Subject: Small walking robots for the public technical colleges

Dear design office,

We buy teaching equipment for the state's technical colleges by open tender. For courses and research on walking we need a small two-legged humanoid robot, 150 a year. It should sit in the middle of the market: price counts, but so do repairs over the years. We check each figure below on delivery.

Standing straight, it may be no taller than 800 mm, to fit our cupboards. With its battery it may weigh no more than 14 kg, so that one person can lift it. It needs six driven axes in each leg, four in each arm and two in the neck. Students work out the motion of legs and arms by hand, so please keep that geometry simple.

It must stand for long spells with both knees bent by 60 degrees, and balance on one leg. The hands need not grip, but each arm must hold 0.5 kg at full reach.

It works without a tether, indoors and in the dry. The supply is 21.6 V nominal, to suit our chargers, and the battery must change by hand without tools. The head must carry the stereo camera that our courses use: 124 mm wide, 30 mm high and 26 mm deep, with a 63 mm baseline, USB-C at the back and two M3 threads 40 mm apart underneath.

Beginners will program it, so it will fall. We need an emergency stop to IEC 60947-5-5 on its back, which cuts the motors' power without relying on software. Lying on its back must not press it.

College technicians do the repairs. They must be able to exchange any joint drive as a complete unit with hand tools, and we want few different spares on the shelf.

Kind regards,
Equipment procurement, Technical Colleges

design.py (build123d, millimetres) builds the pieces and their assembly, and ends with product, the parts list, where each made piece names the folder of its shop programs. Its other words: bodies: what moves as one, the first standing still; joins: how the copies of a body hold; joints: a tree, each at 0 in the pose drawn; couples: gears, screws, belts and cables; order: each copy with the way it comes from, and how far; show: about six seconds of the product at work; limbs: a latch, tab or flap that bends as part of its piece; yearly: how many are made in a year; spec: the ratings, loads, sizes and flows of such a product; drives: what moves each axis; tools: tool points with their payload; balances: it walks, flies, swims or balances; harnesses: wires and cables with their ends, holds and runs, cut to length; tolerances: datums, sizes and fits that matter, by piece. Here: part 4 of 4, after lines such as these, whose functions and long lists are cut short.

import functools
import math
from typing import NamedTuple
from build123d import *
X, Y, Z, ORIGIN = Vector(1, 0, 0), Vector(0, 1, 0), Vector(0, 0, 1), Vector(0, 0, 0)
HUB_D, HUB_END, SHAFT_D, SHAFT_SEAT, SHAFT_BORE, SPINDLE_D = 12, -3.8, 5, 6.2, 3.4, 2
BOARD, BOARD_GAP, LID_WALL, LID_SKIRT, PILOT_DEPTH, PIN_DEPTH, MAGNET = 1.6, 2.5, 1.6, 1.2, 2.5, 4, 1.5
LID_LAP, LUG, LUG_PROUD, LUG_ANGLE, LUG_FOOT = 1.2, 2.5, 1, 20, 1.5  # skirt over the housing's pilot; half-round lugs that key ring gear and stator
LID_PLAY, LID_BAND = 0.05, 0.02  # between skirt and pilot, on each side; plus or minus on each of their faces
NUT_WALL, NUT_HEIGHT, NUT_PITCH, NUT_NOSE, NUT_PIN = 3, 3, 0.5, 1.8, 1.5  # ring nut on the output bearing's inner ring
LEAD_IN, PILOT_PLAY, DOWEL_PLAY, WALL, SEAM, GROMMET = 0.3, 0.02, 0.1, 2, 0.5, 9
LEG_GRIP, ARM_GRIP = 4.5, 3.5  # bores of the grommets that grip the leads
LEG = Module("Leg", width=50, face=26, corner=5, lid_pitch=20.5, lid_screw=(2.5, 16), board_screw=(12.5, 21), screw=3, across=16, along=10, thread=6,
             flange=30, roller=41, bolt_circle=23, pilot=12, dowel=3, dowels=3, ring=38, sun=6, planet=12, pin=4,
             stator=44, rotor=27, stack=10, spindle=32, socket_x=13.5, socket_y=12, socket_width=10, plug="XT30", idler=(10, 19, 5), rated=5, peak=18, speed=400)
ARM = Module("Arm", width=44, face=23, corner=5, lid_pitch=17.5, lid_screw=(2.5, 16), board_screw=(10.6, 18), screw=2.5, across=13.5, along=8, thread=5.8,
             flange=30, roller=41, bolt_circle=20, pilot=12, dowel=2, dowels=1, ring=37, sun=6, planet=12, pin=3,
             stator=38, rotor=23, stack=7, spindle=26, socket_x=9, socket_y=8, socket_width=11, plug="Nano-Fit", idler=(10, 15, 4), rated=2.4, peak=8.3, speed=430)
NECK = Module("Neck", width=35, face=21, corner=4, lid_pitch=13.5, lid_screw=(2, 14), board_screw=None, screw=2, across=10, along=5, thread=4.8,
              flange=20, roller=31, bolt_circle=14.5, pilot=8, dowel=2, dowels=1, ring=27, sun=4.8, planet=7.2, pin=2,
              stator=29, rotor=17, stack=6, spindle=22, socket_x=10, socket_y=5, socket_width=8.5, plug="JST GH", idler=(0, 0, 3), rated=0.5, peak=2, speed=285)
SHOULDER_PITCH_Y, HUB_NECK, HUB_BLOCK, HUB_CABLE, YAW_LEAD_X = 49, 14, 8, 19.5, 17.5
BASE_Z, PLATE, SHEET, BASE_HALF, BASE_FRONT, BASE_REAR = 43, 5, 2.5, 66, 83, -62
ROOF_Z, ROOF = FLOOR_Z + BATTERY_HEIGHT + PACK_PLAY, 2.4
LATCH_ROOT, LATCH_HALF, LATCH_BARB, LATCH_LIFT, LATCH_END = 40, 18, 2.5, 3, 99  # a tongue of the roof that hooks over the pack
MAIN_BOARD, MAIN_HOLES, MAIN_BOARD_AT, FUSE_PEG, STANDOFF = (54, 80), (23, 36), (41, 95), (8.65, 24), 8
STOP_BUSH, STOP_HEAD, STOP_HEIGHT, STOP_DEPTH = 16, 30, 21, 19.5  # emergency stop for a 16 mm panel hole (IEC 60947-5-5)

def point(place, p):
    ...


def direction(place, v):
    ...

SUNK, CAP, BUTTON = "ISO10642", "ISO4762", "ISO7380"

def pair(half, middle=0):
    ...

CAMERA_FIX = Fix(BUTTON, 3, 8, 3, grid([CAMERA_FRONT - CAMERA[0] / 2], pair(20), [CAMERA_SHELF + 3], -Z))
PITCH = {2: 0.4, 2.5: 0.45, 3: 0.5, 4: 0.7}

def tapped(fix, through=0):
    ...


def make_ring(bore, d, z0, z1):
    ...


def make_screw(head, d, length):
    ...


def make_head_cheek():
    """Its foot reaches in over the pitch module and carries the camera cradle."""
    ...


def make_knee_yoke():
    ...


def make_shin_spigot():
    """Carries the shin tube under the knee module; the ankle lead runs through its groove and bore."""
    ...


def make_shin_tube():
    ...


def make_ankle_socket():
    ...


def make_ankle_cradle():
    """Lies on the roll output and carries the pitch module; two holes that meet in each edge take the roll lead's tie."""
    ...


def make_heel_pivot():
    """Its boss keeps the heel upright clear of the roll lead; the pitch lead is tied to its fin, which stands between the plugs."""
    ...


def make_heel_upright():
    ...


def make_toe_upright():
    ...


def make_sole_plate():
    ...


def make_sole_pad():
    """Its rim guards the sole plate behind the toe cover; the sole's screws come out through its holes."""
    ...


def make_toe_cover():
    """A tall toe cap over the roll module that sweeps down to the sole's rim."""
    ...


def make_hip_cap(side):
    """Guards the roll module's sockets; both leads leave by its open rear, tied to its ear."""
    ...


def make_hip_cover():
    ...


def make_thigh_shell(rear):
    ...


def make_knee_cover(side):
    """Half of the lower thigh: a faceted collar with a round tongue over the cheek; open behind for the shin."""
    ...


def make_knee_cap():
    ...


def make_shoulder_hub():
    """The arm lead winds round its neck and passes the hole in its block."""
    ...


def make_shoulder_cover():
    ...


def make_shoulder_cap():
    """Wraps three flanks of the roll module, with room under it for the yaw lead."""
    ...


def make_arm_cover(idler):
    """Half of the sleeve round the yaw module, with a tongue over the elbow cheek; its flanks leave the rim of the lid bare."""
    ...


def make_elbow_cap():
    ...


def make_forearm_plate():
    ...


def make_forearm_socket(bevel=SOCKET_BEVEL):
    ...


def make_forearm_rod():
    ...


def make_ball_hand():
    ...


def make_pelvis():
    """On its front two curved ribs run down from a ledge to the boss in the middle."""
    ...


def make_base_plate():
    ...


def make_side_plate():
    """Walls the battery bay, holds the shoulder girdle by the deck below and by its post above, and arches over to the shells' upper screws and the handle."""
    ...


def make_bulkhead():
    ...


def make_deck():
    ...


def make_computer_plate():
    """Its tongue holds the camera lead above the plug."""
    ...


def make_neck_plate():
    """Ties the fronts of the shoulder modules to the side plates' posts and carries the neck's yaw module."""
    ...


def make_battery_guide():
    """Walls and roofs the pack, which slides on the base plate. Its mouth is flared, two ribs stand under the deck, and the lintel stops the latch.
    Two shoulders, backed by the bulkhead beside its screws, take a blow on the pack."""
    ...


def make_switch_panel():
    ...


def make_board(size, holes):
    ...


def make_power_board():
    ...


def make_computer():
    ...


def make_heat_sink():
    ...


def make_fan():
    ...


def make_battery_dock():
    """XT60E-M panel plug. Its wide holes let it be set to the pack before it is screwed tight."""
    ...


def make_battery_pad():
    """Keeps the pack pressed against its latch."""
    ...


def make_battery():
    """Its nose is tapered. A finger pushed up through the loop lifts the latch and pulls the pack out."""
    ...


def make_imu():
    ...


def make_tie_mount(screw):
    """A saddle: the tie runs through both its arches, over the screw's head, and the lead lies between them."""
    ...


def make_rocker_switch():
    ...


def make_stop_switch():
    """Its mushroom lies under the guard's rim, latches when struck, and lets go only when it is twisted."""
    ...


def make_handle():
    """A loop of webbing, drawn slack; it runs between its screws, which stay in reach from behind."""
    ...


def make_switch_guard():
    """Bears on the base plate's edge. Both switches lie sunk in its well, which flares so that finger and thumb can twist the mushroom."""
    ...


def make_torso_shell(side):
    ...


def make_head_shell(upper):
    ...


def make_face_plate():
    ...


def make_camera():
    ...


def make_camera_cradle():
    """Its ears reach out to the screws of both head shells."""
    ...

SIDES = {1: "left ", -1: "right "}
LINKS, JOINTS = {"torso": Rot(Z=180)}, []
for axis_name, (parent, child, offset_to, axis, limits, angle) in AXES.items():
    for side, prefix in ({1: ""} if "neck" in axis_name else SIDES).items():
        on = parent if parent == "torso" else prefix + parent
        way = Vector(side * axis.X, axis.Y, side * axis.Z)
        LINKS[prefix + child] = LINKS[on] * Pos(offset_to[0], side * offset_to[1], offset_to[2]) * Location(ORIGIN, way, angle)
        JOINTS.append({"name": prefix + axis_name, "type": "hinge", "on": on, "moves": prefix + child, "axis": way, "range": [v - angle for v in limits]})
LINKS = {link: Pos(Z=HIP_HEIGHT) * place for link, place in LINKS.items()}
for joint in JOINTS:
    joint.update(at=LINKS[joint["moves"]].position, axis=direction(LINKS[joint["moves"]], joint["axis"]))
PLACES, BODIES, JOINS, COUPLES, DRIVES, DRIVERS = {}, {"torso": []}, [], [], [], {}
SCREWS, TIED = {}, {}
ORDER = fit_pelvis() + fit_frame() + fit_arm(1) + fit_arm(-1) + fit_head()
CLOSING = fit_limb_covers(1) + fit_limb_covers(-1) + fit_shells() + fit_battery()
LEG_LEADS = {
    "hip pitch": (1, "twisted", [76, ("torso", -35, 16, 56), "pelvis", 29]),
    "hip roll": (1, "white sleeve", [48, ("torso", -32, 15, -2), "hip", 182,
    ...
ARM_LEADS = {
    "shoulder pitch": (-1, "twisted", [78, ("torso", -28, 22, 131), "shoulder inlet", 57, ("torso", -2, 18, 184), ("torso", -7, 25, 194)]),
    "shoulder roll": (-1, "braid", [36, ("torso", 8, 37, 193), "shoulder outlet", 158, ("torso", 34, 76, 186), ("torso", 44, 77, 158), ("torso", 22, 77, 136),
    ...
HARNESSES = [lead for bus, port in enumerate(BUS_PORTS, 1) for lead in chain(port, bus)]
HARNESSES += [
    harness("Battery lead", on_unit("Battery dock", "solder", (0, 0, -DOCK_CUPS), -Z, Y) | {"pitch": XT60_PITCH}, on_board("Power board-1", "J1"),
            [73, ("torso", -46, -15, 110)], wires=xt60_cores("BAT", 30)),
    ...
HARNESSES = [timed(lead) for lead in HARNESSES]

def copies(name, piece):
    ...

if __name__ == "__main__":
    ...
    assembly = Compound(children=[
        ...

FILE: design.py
        *copies("Head cheek", make_head_cheek()),  # Head cheek
        *copies("Knee yoke", make_knee_yoke()),  # Knee yoke
        *copies("Shin spigot", make_shin_spigot()),  # Shin spigot
        *copies("Ankle cradle", make_ankle_cradle()),  # Ankle cradle
        *copies("Heel pivot", make_heel_pivot()),  # Heel pivot
        *copies("Heel upright", make_heel_upright()),  # Heel upright
        *copies("Toe upright", make_toe_upright()),  # Toe upright
        *copies("Neck plate", make_neck_plate()),  # Neck plate
        *copies("Ankle socket", make_ankle_socket()),  # Ankle socket
        *copies("Shoulder hub", make_shoulder_hub()),  # Shoulder hub
        *copies("Deck", make_deck()),  # Deck
        *copies("Shin tube", make_shin_tube()),  # Shin tube
        *copies("Side plate", make_side_plate()),  # Side plate
        *copies("Forearm socket", make_forearm_socket()),  # Forearm socket
        *copies("Forearm rod", make_forearm_rod()),  # Forearm rod
        *copies("Sole plate", make_sole_plate()),  # Sole plate
        *copies("Forearm plate", make_forearm_plate()),  # Forearm plate
        *copies("Pelvis", make_pelvis()),  # Pelvis
        *copies("Base plate", make_base_plate()),  # Base plate
        *copies("Bulkhead", make_bulkhead()),  # Bulkhead
        *copies("Computer plate", make_computer_plate()),  # Computer plate
        *copies("Battery pad", make_battery_pad()),  # Battery pad
        *copies("Battery guide", make_battery_guide()),  # Battery guide
        *copies("Switch panel", make_switch_panel()),  # Switch panel
        *copies("Switch guard", make_switch_guard()),  # Switch guard
        *copies("Camera cradle", make_camera_cradle()),  # Camera cradle
        *copies("Toe cover", make_toe_cover()),  # Toe cover
        *copies("Left hip cap", make_hip_cap(1)),  # Left hip cap
        *copies("Right hip cap", make_hip_cap(-1)),  # Right hip cap
        *copies("Hip cover", make_hip_cover()),  # Hip cover
        *copies("Knee cap", make_knee_cap()),  # Knee cap
        *copies("Shoulder cover", make_shoulder_cover()),  # Shoulder cover
        *copies("Shoulder cap", make_shoulder_cap()),  # Shoulder cap
        *copies("Elbow cap", make_elbow_cap()),  # Elbow cap
        *copies("Sole pad", make_sole_pad()),  # Sole pad
        *copies("Ball hand", make_ball_hand()),  # Ball hand
        *copies("Face plate", make_face_plate()),  # Face plate
        *copies("Front thigh shell", make_thigh_shell(rear=False)),  # Front thigh shell
        *copies("Rear thigh shell", make_thigh_shell(rear=True)),  # Rear thigh shell
        *copies("Left knee cover", make_knee_cover(1)),  # Left knee cover
        *copies("Right knee cover", make_knee_cover(-1)),  # Right knee cover
        *copies("Arm drive cover", make_arm_cover(idler=False)),  # Arm drive cover
        *copies("Arm idler cover", make_arm_cover(idler=True)),  # Arm idler cover
        *copies("Chest shell", make_torso_shell(1)),  # Chest shell

        *copies("Back shell", make_torso_shell(-1)),  # Back shell
        *copies("Upper head shell", make_head_shell(upper=True)),  # Upper head shell
        *copies("Lower head shell", make_head_shell(upper=False)),  # Lower head shell
        *copies("Bus board", make_board(MAIN_BOARD, MAIN_HOLES)),  # Bus board
        *copies("Power board", make_power_board()),  # Power board
        *copies("Computer", make_computer()),  # Computer
        *copies("Heat sink", make_heat_sink()),  # Heat sink
        *copies("Fan", make_fan()),  # Fan
        *copies("Battery", make_battery()),  # Battery
        *copies("Battery lamp", make_ring(0, 4, 0, 1.5)),  # Battery lamp
        *copies("Battery dock", make_battery_dock()),  # Battery dock
        *copies("Inertial unit", make_imu()),  # Inertial unit
        *copies("Stereo camera", make_camera()),  # Stereo camera
        *copies("Logic switch", make_rocker_switch()),  # Logic switch
        *copies("Stop switch", make_stop_switch()),  # Stop switch
        *copies("Stop switch nut", make_ring(STOP_BUSH, STOP_BUSH + 4, -SHEET - 4, -SHEET)),  # Stop switch nut
        *copies("Handle", make_handle()),  # Handle
        *copies("Tie mount", make_tie_mount(3)),  # Tie mount
        *copies("Arm tie mount", make_tie_mount(2.5)),  # Arm tie mount
        *copies("Neck tie mount", make_tie_mount(2)),  # Neck tie mount
        *copies("Grommet", make_ring(LEG_GRIP, GROMMET, 0, HUB_BLOCK)),  # Grommet
        *copies("Arm grommet", make_ring(ARM_GRIP, GROMMET, 0, HUB_BLOCK)),  # Arm grommet
        *copies("Standoff", make_ring(2.5, 4.2, 0, STANDOFF)),  # Standoff
        *copies("Insert", make_ring(3, 4, -4, 0)),  # Insert
        *copies("Button screw M2.5x12", make_screw(BUTTON, 2.5, 12)),  # Button screw M2.5x12
        *copies("Button screw M2.5x5", make_screw(BUTTON, 2.5, 5)),  # Button screw M2.5x5
        *copies("Button screw M2.5x6", make_screw(BUTTON, 2.5, 6)),  # Button screw M2.5x6
        *copies("Button screw M2.5x8", make_screw(BUTTON, 2.5, 8)),  # Button screw M2.5x8
        *copies("Button screw M3x8", make_screw(BUTTON, 3, 8)),  # Button screw M3x8
        *copies("Cap screw M2.5x16", make_screw(CAP, 2.5, 16)),  # Cap screw M2.5x16
        *copies("Cap screw M2x5", make_screw(CAP, 2, 5)),  # Cap screw M2x5
        *copies("Cap screw M3x10", make_screw(CAP, 3, 10)),  # Cap screw M3x10
        *copies("Countersunk screw M2.5x10", make_screw(SUNK, 2.5, 10)),  # Countersunk screw M2.5x10
        *copies("Countersunk screw M2.5x16", make_screw(SUNK, 2.5, 16)),  # Countersunk screw M2.5x16
        *copies("Countersunk screw M2.5x6", make_screw(SUNK, 2.5, 6)),  # Countersunk screw M2.5x6
        *copies("Countersunk screw M2.5x8", make_screw(SUNK, 2.5, 8)),  # Countersunk screw M2.5x8
        *copies("Countersunk screw M2x14", make_screw(SUNK, 2, 14)),  # Countersunk screw M2x14
        *copies("Countersunk screw M2x6", make_screw(SUNK, 2, 6)),  # Countersunk screw M2x6
        *copies("Countersunk screw M2x8", make_screw(SUNK, 2, 8)),  # Countersunk screw M2x8
        *copies("Countersunk screw M3x10", make_screw(SUNK, 3, 10)),  # Countersunk screw M3x10
        *copies("Countersunk screw M3x12", make_screw(SUNK, 3, 12)),  # Countersunk screw M3x12
        *copies("Countersunk screw M3x6", make_screw(SUNK, 3, 6)),  # Countersunk screw M3x6
        *copies("Countersunk screw M3x8", make_screw(SUNK, 3, 8)),  # Countersunk screw M3x8
        *copies("Countersunk screw M4x12", make_screw(SUNK, 4, 12)),  # Countersunk screw M4x12
    ])


# ---------------------------------------------------------------- product
BRIGHT, BLACK, GREY = (("aluminium 6061-T6", finish) for finish in ("aluminium", "#17181b anodised", "#4a4b50 anodised"))
STRONG, STRONG_BLACK = (("aluminium 7075-T6", finish) for finish in ("aluminium", "#17181b anodised"))
SHEET_METAL, BLACK_SHEET = (("aluminium 5052-H32", finish) for finish in ("aluminium", "#17181b anodised"))
STEEL, BRASS, CIRCUIT, RUBBER = ("alloy steel 42CrMo4", "blackened steel"), ("brass C360", "brass"), ("FR4", "green plastic"), ("rubber", "black rubber")
COVER, VISOR, SPONGE = ("PA12", "#1b1c1f paint"), ("PA12", "#3a3e42 paint"), ("foam", "black rubber")
LEG_MOTOR = "frameless brushless motor 44 x 10, 24 V 45 W, 0.17 Nm rated, 0.6 Nm peak, 12 slots, 10 poles, 10k thermistor in the winding"
ARM_MOTOR = "frameless brushless motor 38 x 7, 24 V 22 W, 0.08 Nm rated, 0.28 Nm peak, 12 slots, 10 poles, 10k thermistor in the winding"
NECK_MOTOR = "frameless brushless motor 29 x 6, 24 V 4 W, 0.025 Nm rated, 0.1 Nm peak, 12 slots, 10 poles, 10k thermistor in the winding"
LEG_GEARS = "planetary reducer set 36:1, 38 outside, two stages of 12/24/60 teeth, module 0.5, hardened, with lugged ring, needle rollers, thrust washers, and knurled sun shank and pin ends"
ARM_GEARS = "planetary reducer set 36:1, 37 outside, two stages of 12/24/60 teeth, module 0.5, hardened, with lugged ring, needle rollers, thrust washers, and knurled sun shank and pin ends"
NECK_GEARS = "planetary reducer set 25:1, two stages of 12/18/48 teeth, module 0.4, hardened, with lugged ring, needle rollers, thrust washers, and knurled sun shank and pin ends"
COMPUTER_UNIT = "RK3588S single-board computer 85 x 56 with heat sink and fan, 5 V 15 W with what its ports feed"
BATTERY_UNIT = "lithium-ion pack 6S2P 21.6 V 6 Ah, 30 A, with protection board that cuts off above that, thermistor, charge lamp, pull loop and XT60 socket"
CAMERA_THREADS = [{"male": False, "d": h.d, "pitch": PITCH[h.d], "from": h.at, "to": h.at - h.out * h.depth} for h in tapped(CAMERA_FIX)]


def made(folder, material, finish):
    return {"folder": folder, "material": material, "finish": finish}


def thread(d, pitch, male, start, end):
    return {"threads": [{"male": male, "d": d, "pitch": pitch, "from": [0, 0, start], "to": [0, 0, end]}]}


def bought(name, finish, grams, material="steel"):
    return {"bought": name, "finish": finish, "material": material, "grams": grams}


def spindle(m, grams):
    return bought(f"ground pin {SPINDLE_D} h6 x {m.spindle}, length within 0.1, non-magnetic stainless", "steel", grams, "stainless steel 316")


def register(m, lid):
    """The faces of a housing's pilot, or of the lid's skirt that fits over it; the notch parts one of these in two."""
    face = m.half - LID_SKIRT - (0 if lid else LID_PLAY)
    spots = [(0, face), (0, -face), (-face, 0), *((face, y) for y in (pair(m.post + 1) if lid else [0]))]
    return {"features": [{"at": [x, y, m.case_end + LID_LAP / 2], "place": LID_BAND} for x, y in spots]}


def stride(lifted, planted, look):
    leg = {"hip pitch": 45, "hip roll": 10, "thigh yaw": 15, "knee": 66, "ankle pitch": 12, "ankle roll": -10}
    move = {lifted + j: v for j, v in leg.items()} | {planted + j: 0 for j in leg}
    for s, pitch, elbow in ((planted, -105, 60), (lifted, -190, 20)):
        move |= {s + "shoulder pitch": pitch, s + "shoulder roll": -15, s + "arm yaw": -85, s + "elbow": elbow}
    return {"move": move | {"neck yaw": look, "neck pitch": 15}, "seconds": 1.3}


def footfall():
    move = {d["joint"]: 0 for d in DRIVES}
    for s in SIDES.values():
        move |= {s + "shoulder pitch": -148, s + "shoulder roll": -15, s + "arm yaw": -85, s + "elbow": 40}
    return {"move": move, "seconds": 0.8}


def cheer(roll, elbow):
    move = {d["joint"]: 0 for d in DRIVES} | {s + j: v for s in SIDES.values() for j, v in (("shoulder roll", roll), ("elbow", elbow))}
    return {"move": move, "seconds": 1.2}


product = {
    "name": "Small bipedal humanoid robot",
    "yearly": 150,
    "pieces": {
        "Leg housing": made("leg_housing", *BRIGHT),
        "Leg front cover": made("leg_front_cover", *STRONG),
        "Leg lid": made("leg_lid", *BRIGHT),
        "Leg idler lid": made("leg_idler_lid", *STRONG),
        "Leg flange": made("leg_flange", *STEEL) | thread(LEG.flange, NUT_PITCH, True, LEG.face, LEG.case_top - NUT_PITCH),
        "Leg rotor shaft": made("leg_rotor_shaft", *STEEL),
        "Leg driver": made("leg_driver", *CIRCUIT),
        "Leg stator": bought(LEG_MOTOR, "copper", 60),
        "Leg rotor": bought(LEG_MOTOR, "blackened steel", 26),
        "Leg ring gear": bought(LEG_GEARS, "steel", 45),
        "Leg sun gear": bought(LEG_GEARS, "steel", 0.8),
        "Leg planet train": bought(LEG_GEARS, "steel", 13),
        "Leg output planet": bought(LEG_GEARS, "steel", 6),
        "Leg encoder spindle": spindle(LEG, 0.8),
        "Arm housing": made("arm_housing", *BRIGHT),
        "Arm front cover": made("arm_front_cover", *BRIGHT),
        "Arm lid": made("arm_lid", *BRIGHT),
        "Arm idler lid": made("arm_idler_lid", *BRIGHT),
        "Arm flange": made("arm_flange", *STEEL) | thread(ARM.flange, NUT_PITCH, True, ARM.face, ARM.case_top - NUT_PITCH),
        "Arm rotor shaft": made("arm_rotor_shaft", *STEEL),
        "Arm driver": made("arm_driver", *CIRCUIT),
        "Arm stator": bought(ARM_MOTOR, "copper", 36),
        "Arm rotor": bought(ARM_MOTOR, "blackened steel", 15),
        "Arm ring gear": bought(ARM_GEARS, "steel", 28),
        "Arm sun gear": bought(ARM_GEARS, "steel", 0.6),
        "Arm planet train": bought(ARM_GEARS, "steel", 11),
        "Arm output planet": bought(ARM_GEARS, "steel", 4.1),
        "Arm encoder spindle": spindle(ARM, 0.65),
        "Neck housing": made("neck_housing", *BRIGHT),
        "Neck front cover": made("neck_front_cover", *BRIGHT),
        "Neck lid": made("neck_lid", *BRIGHT),
        "Neck flange": made("neck_flange", *STEEL) | thread(NECK.flange, NUT_PITCH, True, NECK.face, NECK.case_top - NUT_PITCH),
        "Neck rotor shaft": made("neck_rotor_shaft", *STEEL),
        "Neck driver": made("neck_driver", *CIRCUIT),
        "Neck stator": bought(NECK_MOTOR, "copper", 18),
        "Neck rotor": bought(NECK_MOTOR, "blackened steel", 7),
        "Neck ring gear": bought(NECK_GEARS, "steel", 17.5),
        "Neck sun gear": bought(NECK_GEARS, "steel", 0.3),
        "Neck planet train": bought(NECK_GEARS, "steel", 4),
        "Neck output planet": bought(NECK_GEARS, "steel", 1.2),
        "Neck encoder spindle": spindle(NECK, 0.55),
        "Output bearing 30 outer": bought("crossed-roller bearing CRBT305, 30 x 41 x 5", "steel", 14),
        "Output bearing 20 outer": bought("crossed-roller bearing CRBT205, 20 x 31 x 5", "steel", 10),
        "Rotor bearing outer": bought("ball bearing MR95ZZ, 5 x 9 x 3", "steel", 0.4),
        "Leg idler bearing outer": {"bought": "BEARING 6800"},
        "Arm idler bearing outer": bought("ball bearing 6700ZZ, 10 x 15 x 4", "steel", 1.3),
        "Output bearing 30 inner": bought("crossed-roller bearing CRBT305, 30 x 41 x 5", "steel", 7),
        "Output bearing 20 inner": bought("crossed-roller bearing CRBT205, 20 x 31 x 5", "steel", 5),
        "Rotor bearing inner": bought("ball bearing MR95ZZ, 5 x 9 x 3", "steel", 0.2),
        "Leg idler bearing inner": {"bought": "BEARING 6800"},
        "Arm idler bearing inner": bought("ball bearing 6700ZZ, 10 x 15 x 4", "steel", 0.6),
        "Rotor encoder magnet": bought("ring magnet NdFeB N42SH 16 x 10 x 1.5, ten poles on its face", "nickel", 1.4),
        "Output encoder magnet": bought("disc magnet NdFeB N42SH 4 x 1.5, diametral", "nickel", 0.14),
        "Magnet holder": made("magnet_holder", *BRASS),
        "Bearing nut 30": made("bearing_nut_30", *STRONG) | thread(LEG.flange, NUT_PITCH, False, 0, -NUT_HEIGHT),
        "Bearing nut 20": made("bearing_nut_20", *STRONG) | thread(NECK.flange, NUT_PITCH, False, 0, -NUT_HEIGHT),
        "Dowel 3x8": {"bought": "ISO2338 3x8"},
        "Dowel 2x8": {"bought": "ISO2338 2x8"},
        "Hip saddle": made("hip_saddle", *STRONG),
        "Arm saddle": made("arm_saddle", *STRONG),
        "Neck saddle": made("neck_saddle", *STRONG),
        "Hip drive cheek": made("hip_drive_cheek", *STRONG),
        "Hip idler cheek": made("hip_idler_cheek", *STRONG),
        "Knee drive cheek": made("knee_drive_cheek", *STRONG),
        "Knee idler cheek": made("knee_idler_cheek", *STRONG),
        "Ankle drive cheek": made("ankle_drive_cheek", *STRONG),
        "Ankle idler cheek": made("ankle_idler_cheek", *STRONG),
        "Shoulder drive cheek": made("shoulder_drive_cheek", *STRONG),
        "Shoulder idler cheek": made("shoulder_idler_cheek", *STRONG),
        "Elbow drive cheek": made("elbow_drive_cheek", *STRONG),
        "Elbow idler cheek": made("elbow_idler_cheek", *STRONG),
        "Ankle bridge": made("ankle_bridge", *STRONG),
        "Head cheek": made("head_cheek", *STRONG),
        "Knee yoke": made("knee_yoke", *STRONG),
        "Shin spigot": made("shin_spigot", *STRONG),
        "Ankle cradle": made("ankle_cradle", *STRONG),
        "Heel pivot": made("heel_pivot", *STRONG),
        "Heel upright": made("heel_upright", *STRONG),
        "Toe upright": made("toe_upright", *STRONG),
        "Neck plate": made("neck_plate", *STRONG),
        "Ankle socket": made("ankle_socket", *STRONG_BLACK),
        "Shoulder hub": made("shoulder_hub", *STRONG_BLACK),
        "Deck": made("deck", *STRONG_BLACK),
        "Shin tube": made("shin_tube", *BLACK),
        "Side plate": made("side_plate", *BLACK),
        "Forearm socket": made("forearm_socket", *GREY),
        "Forearm rod": made("forearm_rod", *GREY),
        "Sole plate": made("sole_plate", *BRIGHT),
        "Forearm plate": made("forearm_plate", *BRIGHT),
        "Pelvis": made("pelvis", *BRIGHT),
        "Base plate": made("base_plate", *BRIGHT),
        "Bulkhead": made("bulkhead", *SHEET_METAL),
        "Computer plate": made("computer_plate", *SHEET_METAL),
        "Battery pad": made("battery_pad", *SPONGE),
        "Battery guide": made("battery_guide", *COVER),
        "Switch panel": made("switch_panel", *BLACK_SHEET),
        "Switch guard": made("switch_guard", *COVER),
        "Camera cradle": made("camera_cradle", *BLACK_SHEET),
        "Toe cover": made("toe_cover", *COVER),
        "Left hip cap": made("left_hip_cap", *COVER),
        "Right hip cap": made("right_hip_cap", *COVER),
        "Hip cover": made("hip_cover", *COVER),
        "Knee cap": made("knee_cap", *COVER),
        "Shoulder cover": made("shoulder_cover", *COVER),
        "Shoulder cap": made("shoulder_cap", *COVER),
        "Elbow cap": made("elbow_cap", *COVER),
        "Sole pad": made("sole_pad", *RUBBER),
        "Ball hand": made("ball_hand", *RUBBER),
        "Face plate": made("face_plate", *VISOR),
        "Front thigh shell": made("front_thigh_shell", *COVER),
        "Rear thigh shell": made("rear_thigh_shell", *COVER),
        "Left knee cover": made("left_knee_cover", *COVER),
        "Right knee cover": made("right_knee_cover", *COVER),
        "Arm drive cover": made("arm_drive_cover", *COVER),
        "Arm idler cover": made("arm_idler_cover", *COVER),
        "Chest shell": made("chest_shell", *COVER),
        "Back shell": made("back_shell", *COVER),
        "Upper head shell": made("upper_head_shell", *COVER),
        "Lower head shell": made("lower_head_shell", *COVER),
        "Bus board": made("bus_board", *CIRCUIT),
        "Power board": made("power_board", *CIRCUIT),
        "Computer": bought(COMPUTER_UNIT, "green plastic", 48, "FR4"),
        "Heat sink": bought(COMPUTER_UNIT, "aluminium", 22, "aluminium"),
        "Fan": bought(COMPUTER_UNIT, "black plastic", 7, "PBT"),
        "Battery": bought(BATTERY_UNIT, "black plastic", 680, "ABS"),
        "Battery lamp": bought(BATTERY_UNIT, "#2a7bff plastic", 0.1, "PC"),
        "Battery dock": bought("panel plug XT60E-M, 30 A", "yellow plastic", 6, "PA6"),
        "Inertial unit": bought("inertial unit, 6 axes, 5 V 0.2 W, serial", "black plastic", 11, "ABS"),
        "Stereo camera": {**bought("stereo camera, 63 mm baseline, USB-C, 5 V 2 W", "#20242a plastic", 63, "ABS"), "threads": CAMERA_THREADS},
        "Logic switch": {"bought": "SWITCH rocker"},
        "Stop switch": bought("emergency stop switch, 16 mm bush, latching mushroom 30, twist to release, 1 NC, 30 V 1 A", "red plastic", 13, "PA6") | thread(STOP_BUSH, 1, True, 0, -10),
        "Stop switch nut": bought("locking ring M16 x 1", "black plastic", 0.5, "PA6") | thread(STOP_BUSH, 1, False, -SHEET, -SHEET - 4),
        "Handle": bought("webbing handle 15 wide, 2.5 thick, with steel end plates and two 3.4 holes in each, for 40 kg", "black plastic", 12, "PA6"),
        "Tie mount": bought("cable tie saddle 11 x 8 with a countersunk 3.4 hole, heat-stabilised", "black plastic", 0.2, "PA6"),
        "Arm tie mount": bought("cable tie saddle 10 x 7 with a countersunk 2.9 hole, heat-stabilised", "black plastic", 0.15, "PA6"),
        "Neck tie mount": bought("cable tie saddle 9 x 6 with a countersunk 2.4 hole, heat-stabilised", "black plastic", 0.1, "PA6"),
        "Grommet": bought("rubber grommet sleeve 4.5 x 9 x 8", "black rubber", 0.5, "rubber"),
        "Arm grommet": bought("rubber grommet sleeve 3.5 x 9 x 8", "black rubber", 0.55, "rubber"),
        "Standoff": {"bought": "STANDOFF M2.5x8"},
        "Insert": {"bought": "INSERT M3x4"},
        **{name: {"bought": f"{head} M{d}x{length}", "finish": "zinc steel"} for name, (head, d, length) in SCREWS.items()},
    },
    "tolerances": {f"{m.name} {piece}": register(m, "lid" in piece) for m in (LEG, ARM) for piece in ("housing", "lid", "idler lid")},
    "bodies": BODIES,
    "joins": JOINS,
    "joints": JOINTS,
    "couples": COUPLES,
    "limbs": [{"name": "battery latch", "of": "Battery guide-1", "range": [0, 4], "axis": direction(LINKS["torso"], -Y),
               "box": [[LATCH_ROOT + 1, -LATCH_HALF - 0.5, ROOF_Z - LATCH_LIFT], [LATCH_END + 1, LATCH_HALF + 0.5, ROOF_Z + ROOF + 2]],
               "at": point(LINKS["torso"], (LATCH_ROOT + 1, 0, ROOF_Z + ROOF / 2))}],
    "drives": DRIVES,
    "tools": [{"on": f"Ball hand-{k + 1}", "at": place.position, "payload_kg": 0.5} for k, place in enumerate(PLACES["Ball hand"])],
    "balances": True,
    "harnesses": HARNESSES,
    "order": ORDER + CLOSING,
    "show": [stride("left ", "right ", 35), footfall(), stride("right ", "left ", -35), cheer(35, 50), cheer(0, 0)],
    "spec": {"grams": 12000, "volts": 21.6},
}
